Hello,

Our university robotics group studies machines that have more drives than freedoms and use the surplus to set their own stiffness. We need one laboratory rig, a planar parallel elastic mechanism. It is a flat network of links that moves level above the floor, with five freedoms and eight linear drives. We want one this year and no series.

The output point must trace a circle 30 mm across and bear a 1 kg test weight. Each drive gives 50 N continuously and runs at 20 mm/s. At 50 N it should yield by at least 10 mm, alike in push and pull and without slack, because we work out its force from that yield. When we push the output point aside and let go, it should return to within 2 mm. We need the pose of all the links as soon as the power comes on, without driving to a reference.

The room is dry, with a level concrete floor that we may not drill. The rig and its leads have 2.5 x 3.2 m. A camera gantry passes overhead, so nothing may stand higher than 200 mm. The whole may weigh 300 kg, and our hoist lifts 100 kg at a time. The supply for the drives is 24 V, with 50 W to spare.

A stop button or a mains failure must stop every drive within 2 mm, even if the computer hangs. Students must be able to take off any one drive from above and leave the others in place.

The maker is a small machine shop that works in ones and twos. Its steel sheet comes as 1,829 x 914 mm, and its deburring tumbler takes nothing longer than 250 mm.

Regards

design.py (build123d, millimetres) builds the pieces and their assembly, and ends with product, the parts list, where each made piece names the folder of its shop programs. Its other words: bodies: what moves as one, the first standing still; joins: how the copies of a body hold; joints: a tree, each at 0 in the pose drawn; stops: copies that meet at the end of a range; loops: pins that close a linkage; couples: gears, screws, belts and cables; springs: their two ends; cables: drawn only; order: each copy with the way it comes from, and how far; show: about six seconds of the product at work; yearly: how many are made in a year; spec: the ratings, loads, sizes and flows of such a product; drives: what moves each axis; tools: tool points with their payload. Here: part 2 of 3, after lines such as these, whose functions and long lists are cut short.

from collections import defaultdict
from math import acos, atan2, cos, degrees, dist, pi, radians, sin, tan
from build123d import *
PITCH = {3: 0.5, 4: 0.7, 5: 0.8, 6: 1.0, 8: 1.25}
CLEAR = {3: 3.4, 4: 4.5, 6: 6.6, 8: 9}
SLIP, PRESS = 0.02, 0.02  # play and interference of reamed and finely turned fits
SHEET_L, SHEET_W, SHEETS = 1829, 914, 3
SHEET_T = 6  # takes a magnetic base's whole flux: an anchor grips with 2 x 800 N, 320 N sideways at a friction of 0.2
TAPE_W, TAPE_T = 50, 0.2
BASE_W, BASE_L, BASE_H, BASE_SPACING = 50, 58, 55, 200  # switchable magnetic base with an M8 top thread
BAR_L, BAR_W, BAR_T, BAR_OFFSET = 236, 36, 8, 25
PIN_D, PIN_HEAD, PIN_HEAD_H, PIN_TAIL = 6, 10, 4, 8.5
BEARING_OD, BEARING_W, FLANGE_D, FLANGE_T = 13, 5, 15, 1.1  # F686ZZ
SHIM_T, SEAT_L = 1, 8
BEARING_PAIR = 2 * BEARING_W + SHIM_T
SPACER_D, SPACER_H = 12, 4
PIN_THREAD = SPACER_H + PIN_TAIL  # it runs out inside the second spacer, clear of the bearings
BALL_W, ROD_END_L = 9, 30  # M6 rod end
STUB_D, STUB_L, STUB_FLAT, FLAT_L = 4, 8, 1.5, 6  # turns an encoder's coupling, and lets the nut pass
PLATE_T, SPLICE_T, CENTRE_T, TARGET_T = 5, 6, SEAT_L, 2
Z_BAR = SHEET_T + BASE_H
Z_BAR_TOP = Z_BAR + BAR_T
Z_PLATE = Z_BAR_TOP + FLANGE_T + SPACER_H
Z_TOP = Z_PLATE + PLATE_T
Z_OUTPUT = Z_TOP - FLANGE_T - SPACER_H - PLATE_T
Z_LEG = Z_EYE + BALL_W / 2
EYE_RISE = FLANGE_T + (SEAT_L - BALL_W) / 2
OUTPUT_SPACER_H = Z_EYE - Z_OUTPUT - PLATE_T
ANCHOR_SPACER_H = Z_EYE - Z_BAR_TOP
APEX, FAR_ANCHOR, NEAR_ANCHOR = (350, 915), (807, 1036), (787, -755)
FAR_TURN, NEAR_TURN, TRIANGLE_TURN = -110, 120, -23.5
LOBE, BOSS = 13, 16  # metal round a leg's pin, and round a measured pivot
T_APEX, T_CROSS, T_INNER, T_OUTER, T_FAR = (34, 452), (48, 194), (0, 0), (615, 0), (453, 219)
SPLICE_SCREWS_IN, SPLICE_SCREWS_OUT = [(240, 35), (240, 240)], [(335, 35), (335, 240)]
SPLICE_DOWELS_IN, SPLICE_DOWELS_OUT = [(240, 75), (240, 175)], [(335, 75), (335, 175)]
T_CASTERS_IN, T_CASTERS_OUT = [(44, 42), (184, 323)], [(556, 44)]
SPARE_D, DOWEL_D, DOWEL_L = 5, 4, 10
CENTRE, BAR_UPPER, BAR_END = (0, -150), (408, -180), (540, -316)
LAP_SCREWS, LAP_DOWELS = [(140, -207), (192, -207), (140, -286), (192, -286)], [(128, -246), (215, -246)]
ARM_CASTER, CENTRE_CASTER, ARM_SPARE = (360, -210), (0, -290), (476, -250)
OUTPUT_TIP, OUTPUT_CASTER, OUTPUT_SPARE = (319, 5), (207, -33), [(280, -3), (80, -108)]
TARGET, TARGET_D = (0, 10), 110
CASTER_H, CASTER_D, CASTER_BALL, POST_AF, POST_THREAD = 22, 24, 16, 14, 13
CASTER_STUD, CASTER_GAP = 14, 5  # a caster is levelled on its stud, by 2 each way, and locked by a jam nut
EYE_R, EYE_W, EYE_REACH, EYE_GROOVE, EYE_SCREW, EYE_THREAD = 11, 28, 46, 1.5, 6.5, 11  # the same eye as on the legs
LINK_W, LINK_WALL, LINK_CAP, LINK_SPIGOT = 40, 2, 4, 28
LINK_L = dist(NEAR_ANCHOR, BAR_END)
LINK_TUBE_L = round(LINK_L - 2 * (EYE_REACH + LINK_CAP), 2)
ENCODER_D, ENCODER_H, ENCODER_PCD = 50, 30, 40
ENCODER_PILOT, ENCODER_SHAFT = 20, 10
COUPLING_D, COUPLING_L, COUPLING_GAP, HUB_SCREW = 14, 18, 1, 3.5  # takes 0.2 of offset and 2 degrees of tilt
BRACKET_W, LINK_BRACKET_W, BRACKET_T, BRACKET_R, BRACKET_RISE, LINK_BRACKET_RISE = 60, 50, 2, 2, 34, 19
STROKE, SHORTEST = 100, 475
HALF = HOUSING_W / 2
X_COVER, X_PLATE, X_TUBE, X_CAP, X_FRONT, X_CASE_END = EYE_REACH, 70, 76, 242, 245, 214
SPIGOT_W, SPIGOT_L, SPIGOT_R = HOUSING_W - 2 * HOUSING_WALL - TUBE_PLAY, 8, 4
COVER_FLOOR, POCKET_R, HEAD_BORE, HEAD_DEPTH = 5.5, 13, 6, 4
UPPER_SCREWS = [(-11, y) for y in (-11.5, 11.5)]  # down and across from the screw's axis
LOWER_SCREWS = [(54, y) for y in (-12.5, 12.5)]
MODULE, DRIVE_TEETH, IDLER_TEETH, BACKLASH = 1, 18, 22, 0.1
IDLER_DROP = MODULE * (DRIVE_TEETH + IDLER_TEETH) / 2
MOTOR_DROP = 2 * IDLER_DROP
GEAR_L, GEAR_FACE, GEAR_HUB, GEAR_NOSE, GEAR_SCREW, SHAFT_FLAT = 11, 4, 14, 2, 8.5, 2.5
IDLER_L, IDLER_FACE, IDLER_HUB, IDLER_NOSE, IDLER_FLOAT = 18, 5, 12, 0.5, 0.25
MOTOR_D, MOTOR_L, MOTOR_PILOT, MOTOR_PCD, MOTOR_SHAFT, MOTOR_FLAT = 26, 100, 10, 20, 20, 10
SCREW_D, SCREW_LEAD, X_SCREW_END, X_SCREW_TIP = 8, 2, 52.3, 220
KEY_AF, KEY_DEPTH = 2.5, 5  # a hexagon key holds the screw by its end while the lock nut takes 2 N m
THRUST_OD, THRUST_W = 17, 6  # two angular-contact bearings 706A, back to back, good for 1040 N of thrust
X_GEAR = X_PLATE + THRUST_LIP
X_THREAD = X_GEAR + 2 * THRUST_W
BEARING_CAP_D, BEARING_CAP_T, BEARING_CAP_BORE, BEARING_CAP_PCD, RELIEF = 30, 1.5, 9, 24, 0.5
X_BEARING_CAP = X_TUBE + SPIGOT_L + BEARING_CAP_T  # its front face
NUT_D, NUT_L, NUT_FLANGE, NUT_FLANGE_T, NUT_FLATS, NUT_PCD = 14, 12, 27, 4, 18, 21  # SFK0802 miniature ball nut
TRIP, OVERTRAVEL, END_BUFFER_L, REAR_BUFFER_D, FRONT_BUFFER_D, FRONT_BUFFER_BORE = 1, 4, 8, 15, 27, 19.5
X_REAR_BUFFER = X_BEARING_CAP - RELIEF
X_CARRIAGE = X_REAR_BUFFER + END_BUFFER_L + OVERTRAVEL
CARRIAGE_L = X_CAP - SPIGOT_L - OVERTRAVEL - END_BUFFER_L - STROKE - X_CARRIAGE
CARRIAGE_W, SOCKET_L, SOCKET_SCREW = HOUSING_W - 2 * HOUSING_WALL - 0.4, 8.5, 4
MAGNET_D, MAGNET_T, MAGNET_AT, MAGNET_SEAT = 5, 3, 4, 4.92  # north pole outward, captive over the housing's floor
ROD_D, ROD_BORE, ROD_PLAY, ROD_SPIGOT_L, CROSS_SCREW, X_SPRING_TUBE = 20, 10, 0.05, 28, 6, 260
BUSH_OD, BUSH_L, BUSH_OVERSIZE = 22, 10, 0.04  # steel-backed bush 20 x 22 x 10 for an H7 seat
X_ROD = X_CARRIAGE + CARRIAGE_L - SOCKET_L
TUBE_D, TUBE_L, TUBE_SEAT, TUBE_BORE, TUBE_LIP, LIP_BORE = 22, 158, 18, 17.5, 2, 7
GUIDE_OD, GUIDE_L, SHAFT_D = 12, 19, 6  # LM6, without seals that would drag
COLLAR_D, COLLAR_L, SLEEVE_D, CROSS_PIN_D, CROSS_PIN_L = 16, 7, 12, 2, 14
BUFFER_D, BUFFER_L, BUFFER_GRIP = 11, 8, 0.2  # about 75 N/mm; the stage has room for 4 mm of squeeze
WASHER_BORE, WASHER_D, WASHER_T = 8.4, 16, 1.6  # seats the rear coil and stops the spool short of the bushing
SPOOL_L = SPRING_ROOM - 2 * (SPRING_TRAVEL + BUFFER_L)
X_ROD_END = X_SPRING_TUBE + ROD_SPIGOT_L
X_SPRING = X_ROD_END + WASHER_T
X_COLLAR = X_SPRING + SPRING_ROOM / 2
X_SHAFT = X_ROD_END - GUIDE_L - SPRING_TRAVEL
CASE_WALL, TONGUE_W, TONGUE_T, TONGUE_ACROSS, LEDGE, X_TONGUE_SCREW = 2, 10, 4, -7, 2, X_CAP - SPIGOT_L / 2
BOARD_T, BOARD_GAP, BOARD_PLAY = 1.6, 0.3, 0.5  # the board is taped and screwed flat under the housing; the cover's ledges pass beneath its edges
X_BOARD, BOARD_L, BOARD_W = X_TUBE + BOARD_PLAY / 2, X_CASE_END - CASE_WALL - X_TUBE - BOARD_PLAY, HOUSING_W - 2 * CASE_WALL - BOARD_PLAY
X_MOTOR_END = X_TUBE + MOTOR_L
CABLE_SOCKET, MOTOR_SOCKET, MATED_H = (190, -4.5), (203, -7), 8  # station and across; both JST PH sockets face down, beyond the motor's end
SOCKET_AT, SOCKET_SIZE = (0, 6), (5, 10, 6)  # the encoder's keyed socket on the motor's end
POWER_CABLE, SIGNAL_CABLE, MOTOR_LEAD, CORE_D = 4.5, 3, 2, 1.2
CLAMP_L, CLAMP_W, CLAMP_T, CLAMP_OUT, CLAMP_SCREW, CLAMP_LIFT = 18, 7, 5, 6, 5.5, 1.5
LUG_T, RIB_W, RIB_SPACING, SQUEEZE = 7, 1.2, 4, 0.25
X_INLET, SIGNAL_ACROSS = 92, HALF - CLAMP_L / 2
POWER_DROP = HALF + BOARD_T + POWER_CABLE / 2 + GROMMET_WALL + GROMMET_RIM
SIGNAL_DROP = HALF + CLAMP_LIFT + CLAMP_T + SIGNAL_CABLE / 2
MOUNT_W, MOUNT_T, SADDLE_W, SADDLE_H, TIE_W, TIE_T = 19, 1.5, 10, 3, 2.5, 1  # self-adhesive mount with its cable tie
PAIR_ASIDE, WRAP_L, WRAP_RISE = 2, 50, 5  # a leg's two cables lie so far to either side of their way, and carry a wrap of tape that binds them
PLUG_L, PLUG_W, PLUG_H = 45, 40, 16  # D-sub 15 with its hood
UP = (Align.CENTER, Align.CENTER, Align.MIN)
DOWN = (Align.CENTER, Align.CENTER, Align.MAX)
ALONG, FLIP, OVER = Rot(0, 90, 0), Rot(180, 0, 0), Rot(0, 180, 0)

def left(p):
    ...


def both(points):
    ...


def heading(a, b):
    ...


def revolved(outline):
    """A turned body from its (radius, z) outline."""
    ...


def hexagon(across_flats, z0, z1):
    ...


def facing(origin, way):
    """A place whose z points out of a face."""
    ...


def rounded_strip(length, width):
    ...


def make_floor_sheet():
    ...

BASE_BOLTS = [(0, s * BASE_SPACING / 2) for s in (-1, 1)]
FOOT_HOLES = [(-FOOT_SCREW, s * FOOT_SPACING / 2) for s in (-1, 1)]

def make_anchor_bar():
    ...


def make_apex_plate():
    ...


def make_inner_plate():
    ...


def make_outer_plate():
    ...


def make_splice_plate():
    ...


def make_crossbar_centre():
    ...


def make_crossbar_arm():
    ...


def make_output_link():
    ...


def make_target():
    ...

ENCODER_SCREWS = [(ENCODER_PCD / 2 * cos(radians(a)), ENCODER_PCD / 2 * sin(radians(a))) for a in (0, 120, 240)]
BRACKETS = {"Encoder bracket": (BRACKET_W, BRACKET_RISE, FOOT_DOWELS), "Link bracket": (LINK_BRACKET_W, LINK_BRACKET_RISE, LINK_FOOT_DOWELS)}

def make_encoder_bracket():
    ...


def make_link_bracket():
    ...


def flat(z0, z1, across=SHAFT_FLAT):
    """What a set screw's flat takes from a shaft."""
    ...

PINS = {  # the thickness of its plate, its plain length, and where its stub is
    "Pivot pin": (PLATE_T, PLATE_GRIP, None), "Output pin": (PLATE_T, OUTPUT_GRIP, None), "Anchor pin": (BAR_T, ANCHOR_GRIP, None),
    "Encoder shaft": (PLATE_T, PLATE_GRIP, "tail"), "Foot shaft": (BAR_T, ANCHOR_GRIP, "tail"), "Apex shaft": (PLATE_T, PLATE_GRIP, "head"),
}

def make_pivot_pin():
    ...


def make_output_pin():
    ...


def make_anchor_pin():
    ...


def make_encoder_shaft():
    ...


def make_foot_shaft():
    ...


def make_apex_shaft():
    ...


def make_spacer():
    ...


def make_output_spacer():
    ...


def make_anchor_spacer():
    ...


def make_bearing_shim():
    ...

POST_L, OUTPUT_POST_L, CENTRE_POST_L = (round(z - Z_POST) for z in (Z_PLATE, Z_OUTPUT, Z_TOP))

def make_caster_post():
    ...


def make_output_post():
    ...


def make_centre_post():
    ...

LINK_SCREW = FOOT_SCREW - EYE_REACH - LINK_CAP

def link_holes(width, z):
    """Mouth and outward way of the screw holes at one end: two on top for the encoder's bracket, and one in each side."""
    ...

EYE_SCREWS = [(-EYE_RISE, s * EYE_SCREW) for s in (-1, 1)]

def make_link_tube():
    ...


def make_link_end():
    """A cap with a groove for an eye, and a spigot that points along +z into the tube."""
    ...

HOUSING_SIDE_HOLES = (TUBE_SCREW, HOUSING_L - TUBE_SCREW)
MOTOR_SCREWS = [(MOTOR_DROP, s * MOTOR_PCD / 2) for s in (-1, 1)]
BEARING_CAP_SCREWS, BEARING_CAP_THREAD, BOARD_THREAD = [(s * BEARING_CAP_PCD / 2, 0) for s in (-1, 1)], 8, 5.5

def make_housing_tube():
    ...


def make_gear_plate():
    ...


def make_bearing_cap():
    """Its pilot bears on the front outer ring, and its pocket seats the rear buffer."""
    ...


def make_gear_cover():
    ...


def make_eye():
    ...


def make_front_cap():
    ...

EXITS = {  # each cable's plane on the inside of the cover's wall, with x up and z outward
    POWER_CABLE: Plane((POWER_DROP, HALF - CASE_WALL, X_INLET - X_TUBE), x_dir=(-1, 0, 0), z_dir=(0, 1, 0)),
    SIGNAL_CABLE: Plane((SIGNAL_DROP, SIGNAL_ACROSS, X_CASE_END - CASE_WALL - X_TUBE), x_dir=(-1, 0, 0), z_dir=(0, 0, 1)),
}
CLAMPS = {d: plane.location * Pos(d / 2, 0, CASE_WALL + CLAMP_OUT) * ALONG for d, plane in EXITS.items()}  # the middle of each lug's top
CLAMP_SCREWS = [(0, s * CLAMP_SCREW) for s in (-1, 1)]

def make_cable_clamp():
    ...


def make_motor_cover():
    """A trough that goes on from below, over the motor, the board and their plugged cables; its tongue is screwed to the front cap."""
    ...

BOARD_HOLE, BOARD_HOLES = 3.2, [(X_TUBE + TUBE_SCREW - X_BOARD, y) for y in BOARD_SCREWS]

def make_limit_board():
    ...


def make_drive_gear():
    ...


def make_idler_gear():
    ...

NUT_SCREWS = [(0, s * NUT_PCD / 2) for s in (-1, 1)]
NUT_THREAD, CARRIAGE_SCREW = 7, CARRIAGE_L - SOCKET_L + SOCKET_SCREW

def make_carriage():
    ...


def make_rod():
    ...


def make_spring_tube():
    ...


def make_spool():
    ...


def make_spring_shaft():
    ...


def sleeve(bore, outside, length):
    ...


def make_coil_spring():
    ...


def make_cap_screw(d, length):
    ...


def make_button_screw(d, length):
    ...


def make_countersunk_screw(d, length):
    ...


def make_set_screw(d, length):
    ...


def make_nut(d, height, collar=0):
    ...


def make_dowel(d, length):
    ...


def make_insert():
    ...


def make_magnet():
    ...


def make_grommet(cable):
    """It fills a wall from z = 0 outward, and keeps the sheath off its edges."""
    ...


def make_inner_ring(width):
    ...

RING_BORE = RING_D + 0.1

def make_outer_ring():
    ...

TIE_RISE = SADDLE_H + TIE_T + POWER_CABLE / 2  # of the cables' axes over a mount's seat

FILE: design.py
def bundle(pair, skin=0):
    """The section of one thick cable, or of a leg's two cables side by side."""
    thick, thin = POWER_CABLE / 2 + skin, SIGNAL_CABLE / 2 + skin
    with BuildSketch() as section:
        with Locations((PAIR_ASIDE * pair, 0)):
            Circle(thick)
        if pair:
            with Locations((-PAIR_ASIDE, 0)):
                Circle(thin)
            Polygon((PAIR_ASIDE, -thick), (PAIR_ASIDE, thick), (-PAIR_ASIDE, thin), (-PAIR_ASIDE, -thin), align=None)
    return section.sketch


def band(pair, length):
    """A band that is drawn tight round cables that run along x."""
    with BuildPart() as part:
        extrude(Plane.YZ * (bundle(pair, TIE_T) - bundle(pair)), amount=length / 2, both=True)
    return part.part


def make_cable_tie(pair):
    with BuildPart() as tie:
        extrude(rounded_strip(MOUNT_W, MOUNT_W), amount=MOUNT_T)
        Box(SADDLE_W, SADDLE_W, SADDLE_H + TIE_T / 2, align=UP)
        with Locations((0, 0, TIE_RISE)):
            add(band(pair, TIE_W))
            with Locations((0, PAIR_ASIDE * pair, (POWER_CABLE + TIE_T) / 2)):  # its head
                Box(TIE_W + 2 * TIE_T, TIE_W + 2 * TIE_T, TIE_W + TIE_T, align=UP)
    return tie.part


def make_tape():
    with BuildPart() as tape:
        Box(SHEET_L, TAPE_W, TAPE_T, align=UP)
    return tape.part


KNOB_D, KNOB_STEM = 32, 10
ROTOR_D, ROTOR_L, ROTOR_WALL = 24, 50, 4  # the magnet that the knob turns
KNOB_AT = facing((-BASE_L / 2, 0, BASE_H / 2 + 3), (-1, 0, 0))


def magnet_rotor():
    end = -ROTOR_WALL - ROTOR_L
    return revolved([(0, end), (ROTOR_D / 2, end), (ROTOR_D / 2, -ROTOR_WALL), (KNOB_STEM / 2, -ROTOR_WALL), (KNOB_STEM / 2, 0), (0, 0)])


def make_magnetic_base():
    with BuildPart() as base:
        Box(BASE_L, BASE_W, BASE_H, align=UP)
        chamfer(base.edges().filter_by(Axis.Z) + base.edges().group_by(Axis.Z)[-1], 1)
        with Locations((0, 0, BASE_H)):
            Cylinder(8 / 2, 10, align=DOWN, mode=Mode.SUBTRACT)  # M8
        with Locations(KNOB_AT):
            add(magnet_rotor(), mode=Mode.SUBTRACT)
    return base.part


def make_base_knob():
    with BuildPart() as knob:
        add(magnet_rotor())
        Cylinder(KNOB_D / 2, 4, align=UP)
        with BuildSketch():
            SlotOverall(KNOB_D - 2, 9, rotation=90)
        extrude(amount=14)
    return knob.part


def make_caster_cup():
    r, neck, top = CASTER_D / 2, CASTER_H - 4, CASTER_H + CASTER_STUD
    with BuildPart() as cup:
        add(revolved([(0, 4), (r - 3, 4), (r, 8), (r, neck - 1), (r - 1, neck), (3, neck), (3, top), (0, top)]))
        add(hexagon(POST_AF, neck, CASTER_H))
        with Locations((0, 0, CASTER_BALL / 2)):
            Sphere(CASTER_BALL / 2 + 0.03, mode=Mode.SUBTRACT)
    return cup.part


def make_caster_ball():
    with BuildPart() as ball:
        Sphere(CASTER_BALL / 2)
    return ball.part


def make_encoder_case():
    r, bore, pilot = ENCODER_D / 2, PIN_D / 2 + 0.02, ENCODER_PILOT / 2
    with BuildPart() as case:
        add(revolved([(bore, -BRACKET_T), (pilot, -BRACKET_T), (pilot, 0), (r, 0), (r, ENCODER_H - 2), (r - 2, ENCODER_H), (0, ENCODER_H), (0, 20), (bore, 20)]))
        with Locations((0, 0, 8)):  # room of the code disc
            Cylinder(r - 10, 1.2, mode=Mode.SUBTRACT)
        with Locations(*ENCODER_SCREWS):
            Cylinder(3 / 2, 6, align=UP, mode=Mode.SUBTRACT)  # M3
    return case.part


def make_encoder_hub():
    """The encoder's shaft with its code disc."""
    with BuildPart() as hub:
        with Locations((0, 0, -ENCODER_SHAFT)):
            Cylinder(PIN_D / 2, ENCODER_SHAFT + 19, align=UP)
        with Locations((0, 0, 8)):
            Cylinder(ENCODER_D / 2 - 11, 1)
        add(flat(-ENCODER_SHAFT, FLAT_L - ENCODER_SHAFT), mode=Mode.SUBTRACT)
    return hub.part


HUB_SCREWS = [(STUB_FLAT, HUB_SCREW), (SHAFT_FLAT, COUPLING_L - HUB_SCREW)]  # the flat that each bears on, and its height in the coupling


def make_encoder_coupling():
    with BuildPart() as coupling:
        add(sleeve(STUB_D + SLIP, COUPLING_D, COUPLING_L))
        with Locations((0, 0, COUPLING_L / 2)):
            Cylinder((PIN_D + SLIP) / 2, COUPLING_L / 2, align=UP, mode=Mode.SUBTRACT)
        with Locations(*[Rot(0, 0, 90 * k) * Pos(4, 0, COUPLING_L / 2 + k - 1.5) for k in range(4)]):  # the slits that let it flex
            Box(COUPLING_D, COUPLING_D, 0.4, mode=Mode.SUBTRACT)
        with Locations(*[facing((0, 0, z), (0, 1, 0)) for _, z in HUB_SCREWS]):
            Cylinder(3 / 2, COUPLING_D, align=UP, mode=Mode.SUBTRACT)  # M3
    return coupling.part


def make_motor_case():
    """Planetary head, motor and encoder in one line, from the mounting face."""
    r = MOTOR_D / 2
    with BuildPart() as case:
        add(revolved([(PIN_D / 2 + 0.02, -2), (MOTOR_PILOT / 2 - 0.01, -2), (MOTOR_PILOT / 2 - 0.01, 0), (r, 0), (r, 35), (r - 1, 35), (r - 1, 37), (r, 37),
                      (r, MOTOR_L - 16), (r - 1, MOTOR_L - 16), (r - 1, MOTOR_L), (0, MOTOR_L), (0, 12), (PIN_D / 2 + 0.02, 12)]))
        with Locations(*[(0, y) for _, y in MOTOR_SCREWS]):
            Cylinder(3 / 2, 6, align=UP, mode=Mode.SUBTRACT)  # M3
        high, wide, deep = SOCKET_SIZE
        with Locations((*SOCKET_AT, MOTOR_L)):
            Box(high, wide, deep, align=UP)
        with BuildSketch(Plane.XY.offset(MOTOR_L + 1)):
            with Locations(SOCKET_AT):
                Rectangle(high - 1.5, wide - 1.5)
                Rectangle(high, wide / 4, align=(Align.MIN, Align.CENTER))  # its key
        extrude(amount=deep, mode=Mode.SUBTRACT)
    return case.part


def make_motor_shaft():
    with BuildPart() as shaft:
        with Locations((0, 0, 12)):
            Cylinder(PIN_D / 2, MOTOR_SHAFT + 12, align=DOWN)
        add(flat(-MOTOR_SHAFT, MOTOR_FLAT - MOTOR_SHAFT), mode=Mode.SUBTRACT)
    return shaft.part


X_LOCK_NUT = X_GEAR - GEAR_L


def make_ball_screw():
    with BuildPart() as screw:
        add(revolved([(0, X_SCREW_END), (2.5, X_SCREW_END), (2.5, X_LOCK_NUT + 1), (PIN_D / 2, X_LOCK_NUT + 1), (PIN_D / 2, X_THREAD),
                      (SCREW_D / 2, X_THREAD), (SCREW_D / 2, X_SCREW_TIP), (0, X_SCREW_TIP)]))
        add(flat(X_LOCK_NUT, X_LOCK_NUT + FLAT_L), mode=Mode.SUBTRACT)
        add(hexagon(KEY_AF, X_SCREW_END, X_SCREW_END + KEY_DEPTH), mode=Mode.SUBTRACT)
    return screw.part


def make_ball_nut():
    with BuildPart() as nut:
        with BuildSketch():
            Circle(NUT_FLANGE / 2)
            Rectangle(NUT_FLATS, NUT_FLANGE, mode=Mode.INTERSECT)
            with Locations(*NUT_SCREWS):
                Circle(CLEAR[3] / 2, mode=Mode.SUBTRACT)
        extrude(amount=-NUT_FLANGE_T)
        Cylinder(NUT_D / 2, NUT_L, align=UP)
        Cylinder(SCREW_D / 2 + 0.02, 2 * NUT_L, mode=Mode.SUBTRACT)
    return nut.part


def make_rod_end():
    with BuildPart() as end:
        Cylinder(9, 7)
        with Locations(Rot(0, -90, 0)):
            add(revolved([(0, 7), (3.4, 7), (3.4, 9), (5, 13), (5, ROD_END_L), (0, ROD_END_L)]))
            add(hexagon(11, ROD_END_L - 5, ROD_END_L))
            with Locations((0, 0, ROD_END_L)):
                Cylinder(6 / 2, 12, align=DOWN, mode=Mode.SUBTRACT)  # M6
        Sphere(6.37, mode=Mode.SUBTRACT)
    return end.part


def make_rod_end_ball():
    with BuildPart() as ball:
        Sphere(6.35)
        Cylinder(7, BALL_W, mode=Mode.INTERSECT)
        Cylinder(PIN_D / 2, BALL_W, mode=Mode.SUBTRACT)
    return ball.part


def make_plug():
    """Its cable enters at the origin, and its keyed shell points along +x."""
    with BuildPart() as plug:
        with BuildSketch():
            Polygon((0, -8), (18, -PLUG_W / 2), (PLUG_L - 6, -PLUG_W / 2), (PLUG_L - 6, PLUG_W / 2), (18, PLUG_W / 2), (0, 8), align=None)
        extrude(amount=PLUG_H)
        with BuildSketch(Plane.YZ.offset(PLUG_L - 6)):
            with Locations((0, PLUG_H / 2)):
                Trapezoid(26, 9, 80)
        extrude(amount=6)
    return plug.part


# ---------------------------------------------------------------- where every copy stands
PLACES = defaultdict(list)  # piece: [(unit that it is built into, body that carries it, place)]
SIDES = {"right": 1, "left": -1}


def place(piece, unit, body, *spots):
    PLACES[piece] += [(unit, body, spot) for spot in spots]


def spots(piece):
    return [spot for _, _, spot in PLACES[piece]]


def copies(piece, unit=None):
    return [f"{piece}-{k + 1}" for k, row in enumerate(PLACES[piece]) if unit in (None, row[0])]


def one(piece, unit):
    return copies(piece, unit)[0]


def spot_of(copy):
    piece, number = copy.rsplit("-", 1)
    return spots(piece)[int(number) - 1]


def point(frame, *xyz):
    return [round(v, 3) for v in (frame * Pos(*xyz)).position]


def way(frame, *xyz):
    return [round(v, 6) for v in (frame * Pos(*xyz)).position - frame.position]


def sided(p, side):
    return (side * p[0], *p[1:])


def lying(frame, side, z, thickness):
    """A right-hand plate as it is, or turned over for the left."""
    return Pos(0, 0, z) * frame if side > 0 else Pos(0, 0, z + thickness) * Rot(0, 180, 0) * frame


TRIANGLE = Pos(*APEX) * Rot(0, 0, TRIANGLE_TURN) * Pos(-T_APEX[0], -T_APEX[1])


def on_triangle(p, side):
    return sided(point(TRIANGLE, *p)[:2], side)


def place_bearings(unit, inner, outer, frame):
    """A pivot's two flanged bearings, back to back on their shim, from the frame's z = 0 on."""
    for spot in (frame, frame * Pos(0, 0, BEARING_PAIR) * FLIP):
        place("Inner ring", unit, inner, spot)
        place("Outer ring", unit, outer, spot)
    place("Bearing shim", unit, inner, frame * Pos(0, 0, BEARING_W))


SPACERS = {"Spacer": SPACER_H, "Output spacer": OUTPUT_SPACER_H, "Anchor spacer": ANCHOR_SPACER_H}
PRESSED, STACKS = [], {}  # each pin with its plate; each pivot's two spacers and its nut


def plate_at(body, x, y):
    """The plate of this body that has a pin or a tie at (x, y)."""
    if body == "frame":
        return one("Anchor bar", f"{'right' if x > 0 else 'left'} {'far' if y > 0 else 'near'} anchor")
    if body == "crossbar":
        return copies("Crossbar arm")[x < 0]
    if body == "output link":
        return one("Output link", body)
    return one("Inner plate" if abs(x) < APEX[0] + BOSS else "Outer plate", body)


def place_pin(unit, body, frame, pin_name, spacer_name, width):
    """The frame stands where the head bears on the plate, with z toward the nut. Returns the place where the bearings or the ball begin."""
    plate_t = PINS[pin_name][0]
    start = frame * Pos(0, 0, plate_t + SPACERS[spacer_name])
    nut = start * Pos(0, 0, width + SPACER_H)
    STACKS[unit] = []
    for piece, spot in ((spacer_name, frame * Pos(0, 0, plate_t)), ("Spacer", nut * FLIP), ("Pivot nut", nut)):
        place(piece, unit, body, spot)
        STACKS[unit].append(copies(piece)[-1])
    place(pin_name, unit, body, frame * OVER)
    PRESSED.append((one(pin_name, unit), plate_at(body, frame.position.X, frame.position.Y)))
    return start


CASTERS = []
POSTS = {"Caster post": POST_L, "Output post": OUTPUT_POST_L, "Centre post": CENTRE_POST_L}


def place_caster(body, xy, post_name, under, thickness=PLATE_T):
    foot = Pos(*xy, under - POSTS[post_name])
    CASTERS.append((f"caster {len(CASTERS) + 1}", body, [*xy, SHEET_T + CASTER_BALL / 2]))
    place("Caster cup", body, body, Pos(*xy, SHEET_T))
    place("Caster ball", body, CASTERS[-1][0], Pos(*CASTERS[-1][2]))
    place("Jam nut", body, body, foot * FLIP)
    place(post_name, body, body, foot)
    place("Post screw", body, body, Pos(*xy, under + thickness))


def place_anchor(unit, frame, bar_name):
    for bolt in BASE_BOLTS:
        base = frame * Pos(*bolt, SHEET_T)
        place("Magnetic base", unit, "frame", base)
        place("Base knob", unit, "frame", base * KNOB_AT)
        place("Base bolt", unit, "frame", frame * Pos(*bolt, Z_BAR_TOP))
    place(bar_name, unit, "frame", frame * Pos(0, 0, Z_BAR))


ENCODERS = {}


def place_encoder(unit, case_body, hub_body, frame, bracket_name, screw_name):
    _, rise, dowels = BRACKETS[bracket_name]
    base = ENCODERS[unit] = frame * Pos(0, 0, rise + BRACKET_T)
    coupling = frame * Pos(0, 0, rise - COUPLING_GAP - COUPLING_L)
    place(bracket_name, unit, case_body, frame)
    place("Bracket dowel", unit, case_body, *[frame * Pos(*p, BRACKET_T - DOWEL_L) for p in dowels])
    place(screw_name, unit, case_body, *[frame * Pos(*p, BRACKET_T) for p in FOOT_HOLES])
    place("Encoder case", unit, case_body, base)
    place("Encoder screw", unit, case_body, *[base * Pos(*p, -BRACKET_T) * FLIP for p in ENCODER_SCREWS])
    place("Encoder hub", unit, hub_body, base)
    place("Encoder coupling", unit, hub_body, coupling)
    place("Hub screw", unit, hub_body, *[coupling * facing((0, across + 4, z), (0, 1, 0)) for across, z in HUB_SCREWS])


place("Floor sheet", "floor", "frame", *[Pos(0, (k - (SHEETS - 1) / 2) * SHEET_W) for k in range(SHEETS)])
place("Seam tape", "floor", "frame", *[Pos(0, (k - SHEETS / 2) * SHEET_W, SHEET_T) for k in range(1, SHEETS)])
ANCHORS = {}
for hand, side in SIDES.items():
    turned = lambda angle: Rot(0, 0, 90 + side * (angle - 90))
    ANCHORS[f"{hand} far anchor"] = Pos(*sided(FAR_ANCHOR, side)) * turned(FAR_TURN) * Pos(0, -side * BAR_OFFSET)
    ANCHORS[f"{hand} near anchor"] = Pos(*sided(NEAR_ANCHOR, side)) * turned(NEAR_TURN)
    ANCHORS[f"{hand} apex anchor"] = Pos(*sided(APEX, side)) * turned(-90)
for unit, frame in ANCHORS.items():
    place_anchor(unit, frame, "Apex plate" if "apex" in unit else "Anchor bar")

for hand, side in SIDES.items():
    body, unit, apex = f"{hand} triangle", f"{hand} apex", ANCHORS[f"{hand} apex anchor"]
    place("Inner plate", body, body, lying(TRIANGLE, side, Z_PLATE, PLATE_T))
    place("Outer plate", body, body, lying(TRIANGLE, side, Z_PLATE, PLATE_T))
    place("Splice plate", body, body, lying(TRIANGLE, side, Z_PLATE - SPLICE_T, SPLICE_T))
    place("Splice screw", body, body, *[Pos(*on_triangle(p, side), Z_TOP) for p in SPLICE_SCREWS_IN + SPLICE_SCREWS_OUT])
    place("Plate dowel", body, body, *[Pos(*on_triangle(p, side), Z_PLATE - SPLICE_T) for p in SPLICE_DOWELS_IN + SPLICE_DOWELS_OUT])
    for p in T_CASTERS_IN + T_CASTERS_OUT:
        place_caster(body, on_triangle(p, side), "Caster post", Z_PLATE)
    place_bearings(unit, body, "frame", place_pin(unit, body, apex * Pos(0, 0, Z_TOP) * OVER, "Apex shaft", "Spacer", BEARING_PAIR))
    place_encoder(unit, "frame", body, apex * Pos(0, 0, Z_BAR_TOP), "Encoder bracket", "Bracket screw")

place("Crossbar centre", "crossbar", "crossbar", Pos(0, 0, Z_TOP))
place("Crossbar arm", "crossbar", "crossbar", *[lying(Pos(), side, Z_PLATE, PLATE_T) for side in SIDES.values()])
place("Lap screw", "crossbar", "crossbar", *[Pos(*p, Z_PLATE) * FLIP for p in both(LAP_SCREWS)])
place("Plate dowel", "crossbar", "crossbar", *[Pos(*p, Z_PLATE + 1) for p in both(LAP_DOWELS)])
for p in both([ARM_CASTER]):
    place_caster("crossbar", p, "Caster post", Z_PLATE)
place_caster("crossbar", CENTRE_CASTER, "Centre post", Z_TOP, CENTRE_T)

place("Output link", "output link", "output link", Pos(0, 0, Z_OUTPUT))
place("Target", "output link", "output link", Pos(*TARGET, Z_OUTPUT + PLATE_T))
for p in both([OUTPUT_CASTER]):
    place_caster("output link", p, "Output post", Z_OUTPUT)
CENTRE_FRAME = Pos(*CENTRE) * Rot(0, 0, 90)
place_bearings("centre", "output link", "crossbar", place_pin("centre", "output link", CENTRE_FRAME * Pos(0, 0, Z_OUTPUT), "Encoder shaft", "Spacer", BEARING_PAIR))
place_encoder("centre", "crossbar", "output link", CENTRE_FRAME * Pos(0, 0, Z_TOP + CENTRE_T), "Encoder bracket", "Bracket screw")

LINK_FOOT, LINK_HEAD = left(NEAR_ANCHOR), left(BAR_END)
LINK = Pos(*LINK_FOOT, Z_LEG) * Rot(0, 0, heading(LINK_FOOT, LINK_HEAD))
LINK_ENDS = {  # its place, the body that it is pinned to, that body's pin and spacer, and the underside of its plate
    "link foot": (LINK, "frame", "Foot shaft", "Anchor spacer", Z_BAR),
    "link head": (LINK * Pos(LINK_L, 0) * Rot(0, 0, 180), "crossbar", "Encoder shaft", "Spacer", Z_PLATE),
}
place("Link tube", "link", "link", LINK * Pos((LINK_L - LINK_TUBE_L) / 2, 0) * ALONG)
for unit, (frame, body, pin_name, spacer_name, under) in LINK_ENDS.items():
    cap, outward = frame * Pos(EYE_REACH, 0) * ALONG, frame * Rot(0, 0, 180)
    place("Link end", unit, "link", cap)
    place("Eye", unit, "link", frame * Pos(0, 0, EYE_RISE - SEAT_L / 2))
    place("Eye dowel", unit, "link", cap * Pos(-EYE_RISE, 0, EYE_GROOVE - DOWEL_L / 2))
    place("Link end screw", unit, "link", *[cap * Pos(*p, LINK_CAP + LINK_SPIGOT) for p in EYE_SCREWS])
    place("Link side screw", unit, "link", *[cap * facing(*hole) for hole in link_holes(LINK_W, LINK_CAP + LINK_SCREW)[2:]])
    place_bearings(unit, body, "link", place_pin(unit, body, outward * Pos(0, 0, under - Z_LEG), pin_name, spacer_name, BEARING_PAIR))
    place_encoder(unit, "link", body, outward * Pos(0, 0, LINK_W / 2), "Link bracket", "Link screw")

LEGS = {  # the body and pin of the housing's eye, then those of the rod end
    "L1": ("frame", left(FAR_ANCHOR), "left triangle", on_triangle(T_FAR, -1)),
    "L2": ("frame", FAR_ANCHOR, "right triangle", on_triangle(T_FAR, 1)),
    "L3": ("left triangle", on_triangle(T_CROSS, -1), "right triangle", on_triangle(T_CROSS, 1)),
    "L4": ("crossbar", left(BAR_UPPER), "left triangle", on_triangle(T_OUTER, -1)),
    "L5": ("right triangle", on_triangle(T_OUTER, 1), "crossbar", BAR_UPPER),
    "L6": ("left triangle", on_triangle(T_INNER, -1), "output link", left(OUTPUT_TIP)),
    "L7": ("right triangle", on_triangle(T_INNER, 1), "output link", OUTPUT_TIP),
    "L9": ("frame", NEAR_ANCHOR, "crossbar", BAR_END),
}
LEG_FRAME = {leg: Pos(*a, Z_LEG) * Rot(0, 0, heading(a, b)) for leg, (_, a, _, b) in LEGS.items()}
EXTENDED = {leg: dist(a, b) - SHORTEST for leg, (_, a, _, b) in LEGS.items()}
SEATS = {"frame": ("Anchor pin", "Anchor spacer", Z_BAR), "output link": ("Output pin", "Output spacer", Z_OUTPUT)}


def place_leg_pin(unit, body, xy, width):
    pin_name, spacer_name, under = SEATS.get(body, ("Pivot pin", "Spacer", Z_PLATE))
    return place_pin(unit, body, Pos(*xy, under), pin_name, spacer_name, width)


for leg, (rear, a, front, b) in LEGS.items():
    housing, screw, idler, rotor, rod, plunger = (f"{leg} {part}" for part in ("housing", "screw", "idler", "rotor", "rod", "plunger"))
    at = lambda x, down=0, across=0: LEG_FRAME[leg] * Pos(x, across, -down) * ALONG
    out = lambda x, down=0, across=0: at(x + EXTENDED[leg], down, across)
    from_sides = lambda frame, half: [frame * facing((0, s * half, 0), (0, s, 0)) for s in (1, -1)]
    below = lambda x, down, across=0: LEG_FRAME[leg] * Pos(x, across, -down) * FLIP

    place_bearings(f"{leg} rear", rear, housing, place_leg_pin(f"{leg} rear", rear, a, BEARING_PAIR))
    place("Rod end ball", leg, front, place_leg_pin(f"{leg} front", front, b, BALL_W) * Pos(0, 0, BALL_W / 2))

    place("Eye", leg, housing, LEG_FRAME[leg] * Pos(0, 0, EYE_RISE - SEAT_L / 2))
    place("Eye screw", leg, housing, *[at(X_COVER + COVER_FLOOR - 0.1, *p) for p in EYE_SCREWS])
    place("Gear cover", leg, housing, at(X_COVER))
    place("Gear cover screw", leg, housing, *[at(X_COVER + HEAD_DEPTH, *p) * OVER for p in UPPER_SCREWS + LOWER_SCREWS])
    place("Gear plate", leg, housing, at(X_PLATE))
    place("Idler pin", leg, housing, at(X_COVER, IDLER_DROP))
    place("Housing tube", leg, housing, at(X_TUBE))
    place("Housing screw", leg, housing, *[spot for z in HOUSING_SIDE_HOLES for spot in from_sides(at(X_TUBE + z), HALF)])
    place("Front cap", leg, housing, at(X_CAP - SPIGOT_L))
    place("Nose bush", leg, housing, at(X_FRONT - BUSH_L))
    place("Motor case", leg, housing, at(X_TUBE, MOTOR_DROP))
    place("Motor screw", leg, housing, *[at(X_PLATE + 0.1, *p) * OVER for p in MOTOR_SCREWS])
    place("Motor cover", leg, housing, at(X_TUBE))
    place("Cover insert", leg, housing, *[at(X_TUBE, *p) * OVER for p in LOWER_SCREWS])
    place("Motor cover screw", leg, housing, below(X_TONGUE_SCREW, HALF + TONGUE_T, TONGUE_ACROSS))
    for grommet, cable_d in (("Power grommet", POWER_CABLE), ("Signal grommet", SIGNAL_CABLE)):
        clamp = at(X_TUBE) * CLAMPS[cable_d]
        place(grommet, leg, housing, at(X_TUBE) * EXITS[cable_d].location)
        place("Cable clamp", leg, housing, clamp)
        place("Clamp screw", leg, housing, *[clamp * Pos(*p, -LUG_T) * FLIP for p in CLAMP_SCREWS])
    place("Limit board", leg, housing, below(X_BOARD, HALF))
    place("Board screw", leg, housing, *[below(X_BOARD + x, HALF + BOARD_T, y) for x, y in BOARD_HOLES])

    for spot in (at(X_GEAR), at(X_THREAD) * FLIP):
        place("Thrust inner ring", leg, screw, spot)
        place("Thrust outer ring", leg, housing, spot)
    place("Bearing cap", leg, housing, at(X_THREAD))
    place("Bearing cap screw", leg, housing, *[at(X_BEARING_CAP, *p) for p in BEARING_CAP_SCREWS])
    place("Rear buffer", leg, housing, at(X_REAR_BUFFER))
    place("Ball screw", leg, screw, at(0))
    place("Screw lock nut", leg, screw, at(X_LOCK_NUT) * OVER)
    place("Motor shaft", leg, rotor, at(X_TUBE, MOTOR_DROP))
    for body, down in ((screw, 0), (rotor, MOTOR_DROP)):
        place("Drive gear", leg, body, at(X_GEAR, down) * OVER)
        place("Gear screw", leg, body, at(X_GEAR - GEAR_SCREW, down) * facing((0, SHAFT_FLAT + 4, 0), (0, 1, 0)))
    place("Idler gear", leg, idler, at(X_PLATE - IDLER_FLOAT, IDLER_DROP) * OVER * Rot(0, 0, 180 / IDLER_TEETH))

    place("Ball nut", leg, rod, out(X_CARRIAGE + NUT_FLANGE_T))
    place("Nut screw", leg, rod, *[out(X_CARRIAGE, *p) * OVER for p in NUT_SCREWS])
    place("Carriage", leg, rod, out(X_CARRIAGE))
    place("Front buffer", leg, rod, out(X_CARRIAGE + CARRIAGE_L))
    place("Limit magnet", leg, rod, below(X_CARRIAGE + MAGNET_AT + EXTENDED[leg], CARRIAGE_W / 2 - MAGNET_T))
    place("Carriage screw", leg, rod, *from_sides(out(X_CARRIAGE + CARRIAGE_SCREW), CARRIAGE_W / 2 - 0.1))
    place("Rod", leg, rod, out(X_ROD))
    place("Spring tube", leg, rod, out(X_SPRING_TUBE))
    place("Cross screw", leg, rod, *from_sides(out(X_SPRING_TUBE + CROSS_SCREW), TUBE_D / 2))
    place("Ball bushing", leg, rod, out(X_ROD_END - GUIDE_L), out(X_SPRING_TUBE + TUBE_L - GUIDE_L))
    place("Stop washer", leg, rod, out(X_ROD_END))
    place("Coil spring", leg, rod, out(X_SPRING), out(X_COLLAR + COLLAR_L / 2))

    place("Spring shaft", leg, plunger, out(X_SHAFT))
    place("Spool", leg, plunger, out(X_COLLAR))
    place("Buffer", leg, plunger, out(X_COLLAR - SPOOL_L / 2 - BUFFER_L), out(X_COLLAR + SPOOL_L / 2))
    place("Spool pin", leg, plunger, out(X_COLLAR) * facing((0, -CROSS_PIN_L / 2, 0), (0, 1, 0)))
    place("Jam nut", leg, plunger, out(SHORTEST - ROD_END_L) * OVER)
    place("Rod end", leg, plunger, LEG_FRAME[leg] * Pos(dist(a, b), 0))

# ---------------------------------------------------------------- the ways of the cables
# Stations on the bodies that carry them, out to a plug at the floor's edge. Each leg's two cables run side by side.
# A cable is tied to each plate or link that it rides on, crosses to the next near their pivot, and has slack between its ties for the whole swing.
ON_FLOOR, ON_PLATE, ON_LINK = SHEET_T + 3, Z_TOP + 3, Z_LEG + LINK_W / 2 + TIE_RISE
FAR_PLUGS, NEAR_PLUGS = SHEETS * SHEET_W / 2 + 50, -1150
LINK_TIE, LINK_TIE_STEP, LINK_LANE = 320, 22, 8.5  # from the link's foot, from one mount to the next, and across
TIED = []  # each tie's mount with the piece that it is stuck on


def on(body, *points):
    return [(body, p, None) for p in points]


def tie(piece, body, seat, frame):
    place(piece, body, body, frame)
    TIED.append((copies(piece)[-1], seat))
    return body, point(frame, 0, 0, TIE_RISE), way(frame, 1, 0, 0)


def plate_tie(body, x, y, angle, piece="Leg cable tie"):
    return tie(piece, body, plate_at(body, x, y), Pos(x, y, Z_TOP) * Rot(0, 0, angle))


def link_tie(lane, piece="Encoder cable tie"):
    return tie(piece, "link", "Link tube-1", LINK * Pos(LINK_TIE + lane * LINK_TIE_STEP, lane * LINK_LANE, LINK_W / 2) * Rot(0, 0, 180))


def wrapped(body, x, y, angle, under=SHEET_T):
    frame = Pos(x, y, under + WRAP_RISE) * Rot(0, 0, angle)
    place("Cable wrap", body, body, frame)
    return [(body, point(frame, s * WRAP_L / 2, 0, 0), way(frame, 1, 0, 0)) for s in (-1, 1)]


LEG_WAYS = {
    "L1": [*on("L1 housing", (-690, 1000, 92)), *on("frame", (-660, 1075, 95), (-690, 1165, 37), (-780, 1185, ON_FLOOR), (-790, 1240, ON_FLOOR)), *wrapped("frame", -705, 1295, 35)],
    "L2": [*on("L2 housing", (850, 965, 107)), *on("frame", (850, 1045, 107), (885, 1125, 55), (835, 1205, ON_FLOOR + 9)), *wrapped("frame", 745, 1265, 140)],
    "L3": [*on("L3 housing", (-180, 785, 88)), *on("frame", (-195, 918, 55), (-250, 1005, 25)), *wrapped("frame", -345, 1085, 110), *on("frame", (-360, 1260, ON_FLOOR))],
    "L4": [*on("L4 housing", (-505, -180, 100), (-460, -210, 105)), *on("crossbar", (-390, -210, 104), (-357, -235, 96)), plate_tie("crossbar", -355, -280, -90),
           *on("crossbar", (-355, -360, 84), (-390, -395, 86), (-450, -355, 102)), *on("link", (-528, -370, 118), (-585, -415, ON_LINK + 2)), link_tie(-1, "Leg cable tie"),
           *on("link", (-680, -575, ON_LINK + 2), (-770, -640, 116), (-820, -715, 112)), *on("frame", (-820, -795, 100), (-765, -890, 52), (-740, -1010, ON_FLOOR))],
    "L5": [*on("L5 housing", (738, 195, 98), (738, 260, 104)), *on("right triangle", (690, 310, 98), (610, 345, ON_PLATE + 6)), plate_tie("right triangle", 610, 400, 60),
           *on("right triangle", (690, 490, ON_PLATE + 6)), *on("frame", (975, 350, ON_FLOOR - SHEET_T)),
           *on("frame", *((x, y, ON_FLOOR - SHEET_T) for x, y in ((1025, 230), (945, 95), (1000, -70), (1070, -135)))), *wrapped("frame", 1040, -210, -130, 0),
           *on("frame", *((x, y, ON_FLOOR - SHEET_T) for x, y in ((965, -335), (1025, -510)))), *wrapped("frame", 978, -695, -90, 0)],
    "L6": [*on("L6 housing", (-90, 450, 99), (-125, 482, 102)), *on("left triangle", (-205, 492, 95)), plate_tie("left triangle", -300, 513, 160),
           *on("left triangle", (-375, 560, ON_PLATE), (-330, 595, ON_PLATE), (-250, 562, ON_PLATE + 1), (-208, 582, ON_PLATE + 4), (-250, 625, ON_PLATE + 1)),
           *wrapped("left triangle", -315, 705, 125, Z_TOP), plate_tie("left triangle", -358, 800, 100), *on("left triangle", (-374, 875, ON_PLATE + 5)),
           *on("frame", (-398, 950, 86), (-405, 1040, 50), (-450, 1130, ON_FLOOR + 3), (-520, 1230, ON_FLOOR))],
    "L7": [*on("L7 housing", (270, 465, 96)), plate_tie("right triangle", 272, 615, 85), *on("right triangle", (325, 700, ON_PLATE)), plate_tie("right triangle", 350, 790, 85),
           *on("right triangle", (362, 865, ON_PLATE + 6)), *on("frame", (415, 920, 92), (485, 1000, 62), (525, 1140, ON_FLOOR + 6)), *wrapped("frame", 490, 1300, 115)],
    "L9": [*on("L9 housing", (690, -770, 99)), *on("frame", (725, -845, 92), (715, -940, 37), (700, -1030, ON_FLOOR))],
}
ENCODER_WAYS = {  # the angle at which the cable leaves the case, and its way
    "left apex": (90, on("frame", (-365, 1040, 72), (-395, 1170, ON_FLOOR))),
    "right apex": (180, on("frame", (280, 960, 105), (265, 1050, 40), (300, 1180, ON_FLOOR))),
    "centre": (215, [*on("crossbar", (-100, -215, 110), (-200, -240, 94)), plate_tie("crossbar", -290, -225, 175, "Encoder cable tie"),
                     *on("crossbar", (-370, -228, ON_PLATE + 3), (-445, -250, ON_PLATE + 3), (-525, -240, 100)), *on("link", (-590, -300, 116), (-600, -410, ON_LINK + 3)), link_tie(0),
                     *on("link", (-690, -555, ON_LINK + 2), (-785, -632, 114), (-832, -712, 110)), *on("frame", (-835, -800, 96), (-805, -895, 50), (-790, -1010, ON_FLOOR))]),
    "link head": (215, [*on("link", (-598, -385, 130)), link_tie(1), *on("link", (-705, -540, ON_LINK), (-798, -625, 112), (-844, -709, 108)),
                        *on("frame", (-850, -805, 92), (-845, -900, 48), (-845, -1010, ON_FLOOR))]),
    "link foot": (300, [*on("link", (-750, -815, 132)), *on("frame", (-700, -940, 47), (-685, -1040, ON_FLOOR))]),
}
PLUGS = {"L1": (-660, FAR_PLUGS, 90), "L2": (690, FAR_PLUGS, 90), "L3": (-350, FAR_PLUGS, 90), "L4": (-735, NEAR_PLUGS, -90), "L5": (1050, -900, -70), "L6": (-485, FAR_PLUGS, 90),
         "L7": (460, FAR_PLUGS, 90), "L9": (690, NEAR_PLUGS, -90), "left apex": (-410, FAR_PLUGS, 90), "right apex": (325, FAR_PLUGS, 90),
         "centre": (-790, NEAR_PLUGS, -90), "link head": (-845, NEAR_PLUGS, -90), "link foot": (-680, NEAR_PLUGS, -90)}
for unit, (x, y, angle) in PLUGS.items():
    place("Plug", unit, "frame", Pos(x, y, SHEET_T if y == NEAR_PLUGS else 0) * Rot(0, 0, angle))


def cable(d, start, onward=(), unit=None, aside=0):
    """Stations are (body, point, direction or None). Those after the start are moved aside, and end at the unit's plug."""
    stations = [*start, *onward]
    if unit:
        plug = spot_of(one("Plug", unit))
        stations.append(("frame", point(plug, 0, 0, PLUG_H / 2), way(plug, 1, 0, 0)))
    through = []
    for k, (body, p, direction) in enumerate(stations):
        p = Vector(p)
        if direction is None:
            before, after = p - Vector(stations[k - 1][1]), Vector(stations[k + 1][1]) - p
            direction = before.normalized() + after.normalized()
            if min(abs(before.Z), abs(after.Z)) < 8 or before.Z * after.Z < 0:
                direction = Vector(direction.X, direction.Y, 0)
        direction = Vector(direction).normalized()
        if k >= len(start):
            p += Vector(-direction.Y, direction.X, 0).normalized() * aside
        through.append([body, [round(v, 2) for v in p], [round(v, 3) for v in direction]])
    return {"d": d, "finish": "black rubber", "through": through}


def leg_cables(leg):
    """The power cable, its bare cores up to their socket, the signal cable and the motor's lead."""
    frame = LEG_FRAME[leg]
    fixed = lambda x, across, down, *direction: (f"{leg} housing", point(frame, x, across, -down), way(frame, *direction))
    bend, lug_end, mouth, socket = 16, CLAMP_OUT + CLAMP_W / 2, HALF + BOARD_T + MATED_H, (SOCKET_AT[1], MOTOR_DROP + SOCKET_AT[0])
    terminals, sheath_end = (-socket[0], MOTOR_DROP + 6), X_MOTOR_END - 3
    power = [fixed(sheath_end, 0, POWER_DROP, -1, 0, 0),
             *(fixed(X_INLET + bend * (1 - sin(a)), bend * (1 - cos(a)), POWER_DROP, -cos(a), sin(a), 0) for a in (0, pi / 4, pi / 2)),
             fixed(X_INLET, HALF + lug_end, POWER_DROP, 0, 1, 0), fixed(X_INLET - 4, 56, 10, -0.2, 0.7, 0.7)]
    cores = [fixed(sheath_end, 0, POWER_DROP, 1, 0, 0), fixed(X_MOTOR_END + 2.5, -2, mouth + 2, 0, -0.3, -1), fixed(CABLE_SOCKET[0] - 6, CABLE_SOCKET[1] + 0.5, mouth + 7, 1, -0.2, 0),
             fixed(*CABLE_SOCKET, mouth, 0, 0, 1)]
    signal = [fixed(X_MOTOR_END + 1, *socket, 1, 0, 0), fixed(X_MOTOR_END + SOCKET_SIZE[2], *socket, 1, 0, 0), fixed(X_CASE_END - 4, SIGNAL_ACROSS, SIGNAL_DROP, 1, 0, 0),
              fixed(X_CASE_END + lug_end, SIGNAL_ACROSS, SIGNAL_DROP, 1, 0, 0), fixed(X_CASE_END + 30, 32, 42, 0, 1, -0.6),
              fixed(X_CASE_END - 10, 58, 56, -1, 0, 0), fixed(X_INLET + 28, 56, 30, -0.8, 0.1, 0.6)]
    lead = [fixed(*MOTOR_SOCKET, mouth, 0, 0, -1), fixed(X_MOTOR_END + 8, *terminals, -1, 0, 0), fixed(X_MOTOR_END, *terminals, -1, 0, 0)]
    return [cable(POWER_CABLE, power, LEG_WAYS[leg], leg, PAIR_ASIDE), cable(CORE_D, cores), cable(SIGNAL_CABLE, signal, LEG_WAYS[leg], leg, -PAIR_ASIDE), cable(MOTOR_LEAD, lead)]


def encoder_cable(unit):
    angle, onward = ENCODER_WAYS[unit]
    outlet = Pos(ENCODERS[unit].position) * Rot(0, 0, angle) * Pos(ENCODER_D / 2, 0, ENCODER_H / 2)
    body = PLACES["Encoder case"][list(ENCODERS).index(unit)][1]
    return cable(POWER_CABLE, [(body, point(outlet, 0, 0, 0), way(outlet, 1, 0, 0))], onward, unit)


if __name__ == "__main__":
    def each(piece, shape):
        return [spot * shape for spot in spots(piece)]

    assembly = Compound(children=[
        *each("Floor sheet", make_floor_sheet()),  # Floor sheet
        *each("Seam tape", make_tape()),  # Seam tape
        *each("Magnetic base", make_magnetic_base()),  # Magnetic base
        *each("Base knob", make_base_knob()),  # Base knob
        *each("Base bolt", make_cap_screw(8, 16)),  # Base bolt
        *each("Anchor bar", make_anchor_bar()),  # Anchor bar
        *each("Apex plate", make_apex_plate()),  # Apex plate
        *each("Inner plate", make_inner_plate()),  # Inner plate
        *each("Outer plate", make_outer_plate()),  # Outer plate
        *each("Splice plate", make_splice_plate()),  # Splice plate
        *each("Splice screw", make_button_screw(4, 10)),  # Splice screw
        *each("Plate dowel", make_dowel(DOWEL_D, DOWEL_L)),  # Plate dowel
        *each("Crossbar centre", make_crossbar_centre()),  # Crossbar centre
        *each("Crossbar arm", make_crossbar_arm()),  # Crossbar arm
        *each("Lap screw", make_cap_screw(4, 12)),  # Lap screw
        *each("Output link", make_output_link()),  # Output link
        *each("Target", make_target()),  # Target
        *each("Caster post", make_caster_post()),  # Caster post
        *each("Output post", make_output_post()),  # Output post
        *each("Centre post", make_centre_post()),  # Centre post
        *each("Post screw", make_button_screw(6, 16)),  # Post screw
        *each("Caster cup", make_caster_cup()),  # Caster cup
        *each("Caster ball", make_caster_ball()),  # Caster ball
        *each("Link tube", make_link_tube()),  # Link tube
        *each("Link end", make_link_end()),  # Link end
        *each("Link end screw", make_cap_screw(4, 40)),  # Link end screw
        *each("Eye dowel", make_dowel(DOWEL_D, DOWEL_L)),  # Eye dowel
        *each("Link side screw", make_button_screw(4, 10)),  # Link side screw
        *each("Link bracket", make_link_bracket()),  # Link bracket
        *each("Link screw", make_button_screw(4, 12)),  # Link screw
        *each("Encoder bracket", make_encoder_bracket()),  # Encoder bracket
        *each("Bracket screw", make_button_screw(4, 10)),  # Bracket screw
        *each("Bracket dowel", make_dowel(DOWEL_D, DOWEL_L)),  # Bracket dowel
        *each("Encoder case", make_encoder_case()),  # Encoder case
        *each("Encoder hub", make_encoder_hub()),  # Encoder hub
        *each("Encoder coupling", make_encoder_coupling()),  # Encoder coupling
        *each("Encoder screw", make_button_screw(3, 6)),  # Encoder screw
        *each("Hub screw", make_set_screw(3, 4)),  # Hub screw
        *each("Encoder shaft", make_encoder_shaft()),  # Encoder shaft
        *each("Foot shaft", make_foot_shaft()),  # Foot shaft
        *each("Apex shaft", make_apex_shaft()),  # Apex shaft
        *each("Pivot pin", make_pivot_pin()),  # Pivot pin
        *each("Output pin", make_output_pin()),  # Output pin
        *each("Anchor pin", make_anchor_pin()),  # Anchor pin
        *each("Spacer", make_spacer()),  # Spacer
        *each("Output spacer", make_output_spacer()),  # Output spacer
        *each("Anchor spacer", make_anchor_spacer()),  # Anchor spacer
        *each("Pivot nut", make_nut(6, 5.2, collar=1.8)),  # Pivot nut
        *each("Inner ring", make_inner_ring(BEARING_W)),  # Inner ring
        *each("Outer ring", make_outer_ring()),  # Outer ring
        *each("Bearing shim", make_bearing_shim()),  # Bearing shim
        *each("Eye", make_eye()),  # Eye
        *each("Eye screw", make_countersunk_screw(4, 12)),  # Eye screw
        *each("Gear cover", make_gear_cover()),  # Gear cover
        *each("Gear cover screw", make_cap_screw(3, 30)),  # Gear cover screw
        *each("Gear plate", make_gear_plate()),  # Gear plate
        *each("Housing tube", make_housing_tube()),  # Housing tube
        *each("Housing screw", make_button_screw(3, 6)),  # Housing screw
        *each("Front cap", make_front_cap()),  # Front cap
        *each("Nose bush", sleeve(ROD_D + 0.04, BUSH_OD + BUSH_OVERSIZE, BUSH_L)),  # Nose bush
        *each("Motor case", make_motor_case()),  # Motor case
        *each("Motor shaft", make_motor_shaft()),  # Motor shaft
        *each("Motor screw", make_countersunk_screw(3, 10)),  # Motor screw
        *each("Motor cover", make_motor_cover()),  # Motor cover
        *each("Cover insert", make_insert()),  # Cover insert
        *each("Motor cover screw", make_button_screw(3, 10)),  # Motor cover screw
        *each("Power grommet", make_grommet(POWER_CABLE)),  # Power grommet
        *each("Signal grommet", make_grommet(SIGNAL_CABLE)),  # Signal grommet
        *each("Cable clamp", make_cable_clamp()),  # Cable clamp
        *each("Clamp screw", make_button_screw(3, 12)),  # Clamp screw
        *each("Limit board", make_limit_board()),  # Limit board
        *each("Board screw", make_button_screw(3, 8)),  # Board screw
        *each("Thrust inner ring", make_inner_ring(THRUST_W)),  # Thrust inner ring
        *each("Thrust outer ring", sleeve(RING_BORE, THRUST_OD, THRUST_W)),  # Thrust outer ring
        *each("Bearing cap", make_bearing_cap()),  # Bearing cap
        *each("Bearing cap screw", make_button_screw(3, 8)),  # Bearing cap screw
        *each("Rear buffer", sleeve(BEARING_CAP_BORE, REAR_BUFFER_D, END_BUFFER_L)),  # Rear buffer
        *each("Front buffer", sleeve(FRONT_BUFFER_BORE, FRONT_BUFFER_D, END_BUFFER_L)),  # Front buffer
        *each("Drive gear", make_drive_gear()),  # Drive gear
        *each("Gear screw", make_set_screw(3, 4)),  # Gear screw
        *each("Idler gear", make_idler_gear()),  # Idler gear
        *each("Idler pin", make_dowel(PIN_D, X_TUBE - X_COVER)),  # Idler pin
        *each("Ball screw", make_ball_screw()),  # Ball screw
        *each("Screw lock nut", make_nut(5, 4.7, collar=1.5)),  # Screw lock nut
        *each("Ball nut", make_ball_nut()),  # Ball nut
        *each("Nut screw", make_button_screw(3, 10)),  # Nut screw
        *each("Carriage", make_carriage()),  # Carriage
        *each("Limit magnet", make_magnet()),  # Limit magnet
        *each("Carriage screw", make_countersunk_screw(3, 10)),  # Carriage screw
        *each("Rod", make_rod()),  # Rod
        *each("Spring tube", make_spring_tube()),  # Spring tube
        *each("Cross screw", make_cap_screw(4, 6)),  # Cross screw
        *each("Ball bushing", sleeve(SHAFT_D + 0.02, GUIDE_OD, GUIDE_L)),  # Ball bushing
        *each("Stop washer", sleeve(WASHER_BORE, WASHER_D, WASHER_T)),  # Stop washer
        *each("Coil spring", make_coil_spring()),  # Coil spring
        *each("Spring shaft", make_spring_shaft()),  # Spring shaft
        *each("Spool", make_spool()),  # Spool
        *each("Buffer", sleeve(SHAFT_D - BUFFER_GRIP, BUFFER_D, BUFFER_L)),  # Buffer
        *each("Spool pin", make_dowel(CROSS_PIN_D, CROSS_PIN_L)),  # Spool pin
        *each("Jam nut", make_nut(6, 3)),  # Jam nut
        *each("Rod end", make_rod_end()),  # Rod end
        *each("Rod end ball", make_rod_end_ball()),  # Rod end ball
        *each("Plug", make_plug()),  # Plug
        *each("Leg cable tie", make_cable_tie(pair=True)),  # Leg cable tie
        *each("Encoder cable tie", make_cable_tie(pair=False)),  # Encoder cable tie
        *each("Cable wrap", band(True, WRAP_L)),  # Cable wrap
    ])


# ---------------------------------------------------------------- pieces
BRIGHT, DARK, BLACK, STEEL = "aluminium", "#3c3f46 anodised aluminium", "#17181b anodised aluminium", "stainless steel"
AL, AL_SHEET, STAINLESS, ACETAL = "aluminium 6061-T6", "aluminium 5052-H32", "stainless steel 303", "acetal (POM)"


def thread(d, start, end, male=False):
    return {"male": male, "d": d, "pitch": PITCH[d], "from": list(start), "to": list(end)}


def made(name, material, finish, **more):
    return {name: {"folder": name.lower().replace(" ", "_"), "material": material, "finish": finish, **more}}


def made_pin(name):
    grip = PINS[name][1]
    return made(name, STAINLESS, STEEL, threads=[thread(6, (0, 0, -grip), (0, 0, -grip - PIN_THREAD), True)])


def bought(names, what, **more):
    return {name: {"bought": what, **more} for name in names.split(", ")}


BEARING = "flanged ball bearing F686ZZ 6x13x5"
THRUST_BEARING = "angular contact ball bearing 706A 6x17x6, one of a matched pair"
BASE = "switchable permanent magnet base 50x58x55, M8, 800 N"
CASTER = "ball caster 16 mm with M6 stud, 150 N"
ENCODER = "absolute optical rotary encoder 50 mm with 6 mm shaft, 5 V, single turn, 16 bit, SSI"
MOTOR = "DC motor 24 V 6 W, 9600 rpm, 24 ohm, with 14:1 planetary gearbox and 512-line encoder"
BALL_SCREW = "ball screw 8x2 with flanged nut, and finished end with flat and hexagon socket"
ROD_END = "rod end PHS6, M6 female"
PIECES = {
    **made("Floor sheet", "galvanised steel DX51D", "zinc steel"),
    **made("Anchor bar", AL, BRIGHT), **made("Apex plate", AL, BRIGHT),
    **made("Inner plate", AL, DARK), **made("Outer plate", AL, DARK), **made("Splice plate", AL, DARK),
    **made("Crossbar centre", AL, DARK), **made("Crossbar arm", AL, DARK), **made("Output link", AL, DARK),
    **made("Target", "ABS", "#f2c832 plastic"),
    **made("Caster post", AL, BRIGHT), **made("Output post", AL, BRIGHT), **made("Centre post", AL, BRIGHT),
    **made("Link tube", "aluminium 6063-T6", DARK), **made("Link end", AL, BRIGHT),
    **made("Link bracket", AL_SHEET, BRIGHT), **made("Encoder bracket", AL_SHEET, BRIGHT),
    **made_pin("Encoder shaft"), **made_pin("Foot shaft"), **made_pin("Apex shaft"), **made_pin("Pivot pin"), **made_pin("Output pin"), **made_pin("Anchor pin"),
    **made("Spacer", STAINLESS, STEEL), **made("Output spacer", STAINLESS, STEEL), **made("Anchor spacer", STAINLESS, STEEL),
    **made("Bearing shim", STAINLESS, STEEL), **made("Bearing cap", AL, BRIGHT), **made("Cable clamp", AL, BLACK),
    **made("Eye", AL, BRIGHT), **made("Gear cover", AL, BLACK), **made("Gear plate", AL, BLACK),
    **made("Housing tube", "aluminium 6063-T6", BLACK), **made("Front cap", AL, BLACK), **made("Motor cover", "ABS", "black plastic"),
    **made("Limit board", "FR4", "green plastic"),
    **made("Drive gear", "brass C360", "brass"), **made("Idler gear", ACETAL, "white plastic"), **made("Carriage", ACETAL, "white plastic"),
    **made("Rod", AL, BLACK), **made("Spring tube", AL, BRIGHT), **made("Spool", AL, BRIGHT),
    **made("Spring shaft", "bearing steel 100Cr6", "steel"), **made("Coil spring", "spring steel", "steel"),
    **bought("Seam tape", "aluminium foil adhesive tape 50 mm", material="aluminium", finish="zinc steel", grams=40),
    **bought("Magnetic base", BASE, material="steel", finish="#5a2026 paint", grams=870, threads=[thread(8, (0, 0, BASE_H), (0, 0, BASE_H - 10))]),
    **bought("Base knob", BASE, material="ABS", finish="black plastic", grams=130),
    **bought("Caster cup", CASTER, material="steel", finish="zinc steel", grams=35, threads=[thread(6, (0, 0, CASTER_H), (0, 0, CASTER_H + CASTER_STUD), True)]),
    **bought("Caster ball", CASTER, material="steel", finish="chrome", grams=17),
    **bought("Encoder case", ENCODER, material="PC", finish="black plastic", grams=70, threads=[thread(3, (*p, 0), (*p, 6)) for p in ENCODER_SCREWS]),
    **bought("Encoder hub", ENCODER, material="steel", finish=STEEL, grams=10),
    **bought("Encoder coupling", "flexible slit coupling 14x18, bores 4 and 6", material="aluminium", finish=BRIGHT, grams=6,
             threads=[thread(3, (0, COUPLING_D / 2, z), (0, across + 0.5, z)) for across, z in HUB_SCREWS]),
    **bought("Thrust inner ring", THRUST_BEARING, material="steel", finish="steel", grams=1), **bought("Thrust outer ring", THRUST_BEARING, material="steel", finish="steel", grams=6),
